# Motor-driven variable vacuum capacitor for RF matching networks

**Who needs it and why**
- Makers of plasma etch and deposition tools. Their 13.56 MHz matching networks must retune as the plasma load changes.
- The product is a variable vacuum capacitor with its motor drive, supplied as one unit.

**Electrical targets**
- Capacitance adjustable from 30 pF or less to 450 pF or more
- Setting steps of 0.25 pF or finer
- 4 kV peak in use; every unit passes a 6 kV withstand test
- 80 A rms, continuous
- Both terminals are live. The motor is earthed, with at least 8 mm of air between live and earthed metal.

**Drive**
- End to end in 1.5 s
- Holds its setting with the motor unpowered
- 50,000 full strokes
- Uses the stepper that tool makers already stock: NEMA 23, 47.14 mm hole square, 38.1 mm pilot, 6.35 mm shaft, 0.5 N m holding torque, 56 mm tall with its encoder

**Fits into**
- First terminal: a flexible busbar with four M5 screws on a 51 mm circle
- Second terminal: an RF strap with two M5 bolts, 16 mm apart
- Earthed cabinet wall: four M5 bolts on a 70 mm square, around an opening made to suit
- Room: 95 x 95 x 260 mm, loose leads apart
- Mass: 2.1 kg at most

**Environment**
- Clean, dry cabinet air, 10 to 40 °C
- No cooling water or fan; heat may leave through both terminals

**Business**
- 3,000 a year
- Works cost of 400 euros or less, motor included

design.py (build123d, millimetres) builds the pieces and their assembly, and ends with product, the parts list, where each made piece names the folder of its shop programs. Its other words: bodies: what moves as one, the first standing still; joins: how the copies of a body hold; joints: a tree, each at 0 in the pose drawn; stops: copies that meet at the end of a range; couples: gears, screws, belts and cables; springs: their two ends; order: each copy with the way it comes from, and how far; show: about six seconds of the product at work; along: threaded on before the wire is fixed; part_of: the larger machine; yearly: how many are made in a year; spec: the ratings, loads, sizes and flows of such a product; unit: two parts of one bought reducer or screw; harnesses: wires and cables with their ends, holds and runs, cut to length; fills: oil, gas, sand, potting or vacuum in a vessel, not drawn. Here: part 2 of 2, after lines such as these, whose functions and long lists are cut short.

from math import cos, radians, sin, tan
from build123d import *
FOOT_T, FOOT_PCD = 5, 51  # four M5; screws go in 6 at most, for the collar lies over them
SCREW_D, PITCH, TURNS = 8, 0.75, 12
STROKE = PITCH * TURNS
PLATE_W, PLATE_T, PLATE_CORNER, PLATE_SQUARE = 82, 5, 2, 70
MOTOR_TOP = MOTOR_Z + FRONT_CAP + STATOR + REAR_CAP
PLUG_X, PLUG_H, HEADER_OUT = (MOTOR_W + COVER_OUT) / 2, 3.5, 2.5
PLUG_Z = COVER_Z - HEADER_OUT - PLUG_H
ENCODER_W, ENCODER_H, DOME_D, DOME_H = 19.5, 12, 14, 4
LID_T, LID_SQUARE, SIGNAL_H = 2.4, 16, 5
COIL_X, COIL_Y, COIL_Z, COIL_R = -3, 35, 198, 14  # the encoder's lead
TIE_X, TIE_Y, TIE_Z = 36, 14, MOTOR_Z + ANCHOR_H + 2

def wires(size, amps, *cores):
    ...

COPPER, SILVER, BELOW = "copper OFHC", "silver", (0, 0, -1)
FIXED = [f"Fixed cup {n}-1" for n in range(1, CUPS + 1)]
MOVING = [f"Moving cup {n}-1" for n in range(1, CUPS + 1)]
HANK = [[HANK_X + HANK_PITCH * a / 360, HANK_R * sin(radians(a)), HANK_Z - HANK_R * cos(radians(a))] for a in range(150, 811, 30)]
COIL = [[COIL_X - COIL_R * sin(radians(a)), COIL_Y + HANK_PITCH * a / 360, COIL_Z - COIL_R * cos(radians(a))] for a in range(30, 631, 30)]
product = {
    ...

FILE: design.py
    "harnesses": [
        {"name": "Motor lead",  # coiled beside the plate; it goes on to the network's stepper driver
         "ends": {"unit": {"on": "Motor header-1", "drawn": "Plug-1", "by": "JST XA 6", "at": [PLUG_X, 0, PLUG_Z],
                           "out": BELOW, "row": [0, 1, 0]},
                  "driver": {"by": "open", "at": HANK[-1], "out": BELOW}},
         "holds": {"tie": {"tie": "Tie anchor-2", "at": [TIE_X, TIE_Y, TIE_Z], "along": [0, 1, 0]}},
         "runs": [{"via": ["unit", 21, [PLUG_X, 0.5, 188], [35, 5, 184], "tie", 150, [37, 21, 184.5], [41, 23.5, 187], [44, 20, 189], [44, 13, 190],
                           *HANK[:-1], "driver"], "dressed": True, "cover": "twisted"}],
         "wires": wires("AWG22", 2, ("A+", 1, "black"), ("A-", 3, "green"), ("B+", 4, "red"), ("B-", 6, "blue"))},
        {"name": "Encoder lead",  # coiled behind the motor
         "ends": {"unit": {"on": "Encoder-1", "by": "JST GH 5", "at": [0, ENCODER_W / 2, MOTOR_TOP + SIGNAL_H],
                           "out": [0, 1, 0], "row": [1, 0, 0]},
                  "driver": {"by": "open", "at": COIL[-1], "out": [0, 0, 1]}},
         "holds": {"tie": {"tie": "Tie anchor-3", "at": [COIL_X, COIL_Y, TIE_Z], "along": [-1, 0, 0]}},
         "runs": [{"via": ["unit", 62, [0, 24, 223], [2, 31, 219], [9, 33, 200], [6, 34, 187], "tie", 152, *COIL[:-1], "driver"],
                   "dressed": True, "cover": "sleeve"}],
         "wires": wires("AWG28", 0.05, ("+5V", 1, "red"), ("GND", 2, "black"), ("CHA", 3, "white"), ("CHB", 4, "yellow"),
                        ("INDEX", 5, "orange"))},
    ],
    "show": [{"move": {"tune": 360 * TURNS}, "seconds": 3.5, "steady": True}, {"move": {"tune": 0}, "seconds": 3.5, "steady": True}],
    "spec": {
        # In use the motor plate is bolted to the network's wall, which earths it; the network's case guards the live metal.
        "mates": [["Motor plate-1", "NEMA 23 mount"], ["Motor plate-1", f"holes {PLATE_SQUARE}"], ["Fixed end plate-1", f"PCD {FOOT_PCD}"]],
        "vacuum": ["Fixed end plate-1", "Collar-1", "Ceramic tube-1", "Can-1", "Drive end plate-1", "Bellows-1", "Support plate-1",
                   "Guide tube-1", "Lead screw-1", "Centre pin-1", "Pin socket-1", *FIXED, *MOVING],
        # Volts and watts are the motor's; the sealed body takes 4.5 kV peak and 100 A of RF, and its surface may reach 125 C
        "mbar": 1e-6, "range_c": [10, 125], "rpm": 600, "volts": 24, "watts": 8, "size": [None, PLATE_W, 234], "grams": 1890,
        "loads": [{"in": "Can-1", "bar": -1}, {"joint": "tune", "newton_metres": 0.5}],
        # Air pressure (112 N) and the bellows' folds pull the nut onto its bearing: 83 N at full overlap, 141 N at full stroke.
        # Greased, that takes 0.11 N m, and the design load 0.15. Rated is the motor's holding torque; at full speed it has about 0.3 N m
        "work": [{"drive": "tune", "by": "motor", "out": "withdraw", "travel": STROKE, "newtons": 187, "rated": 500}],
    },
}
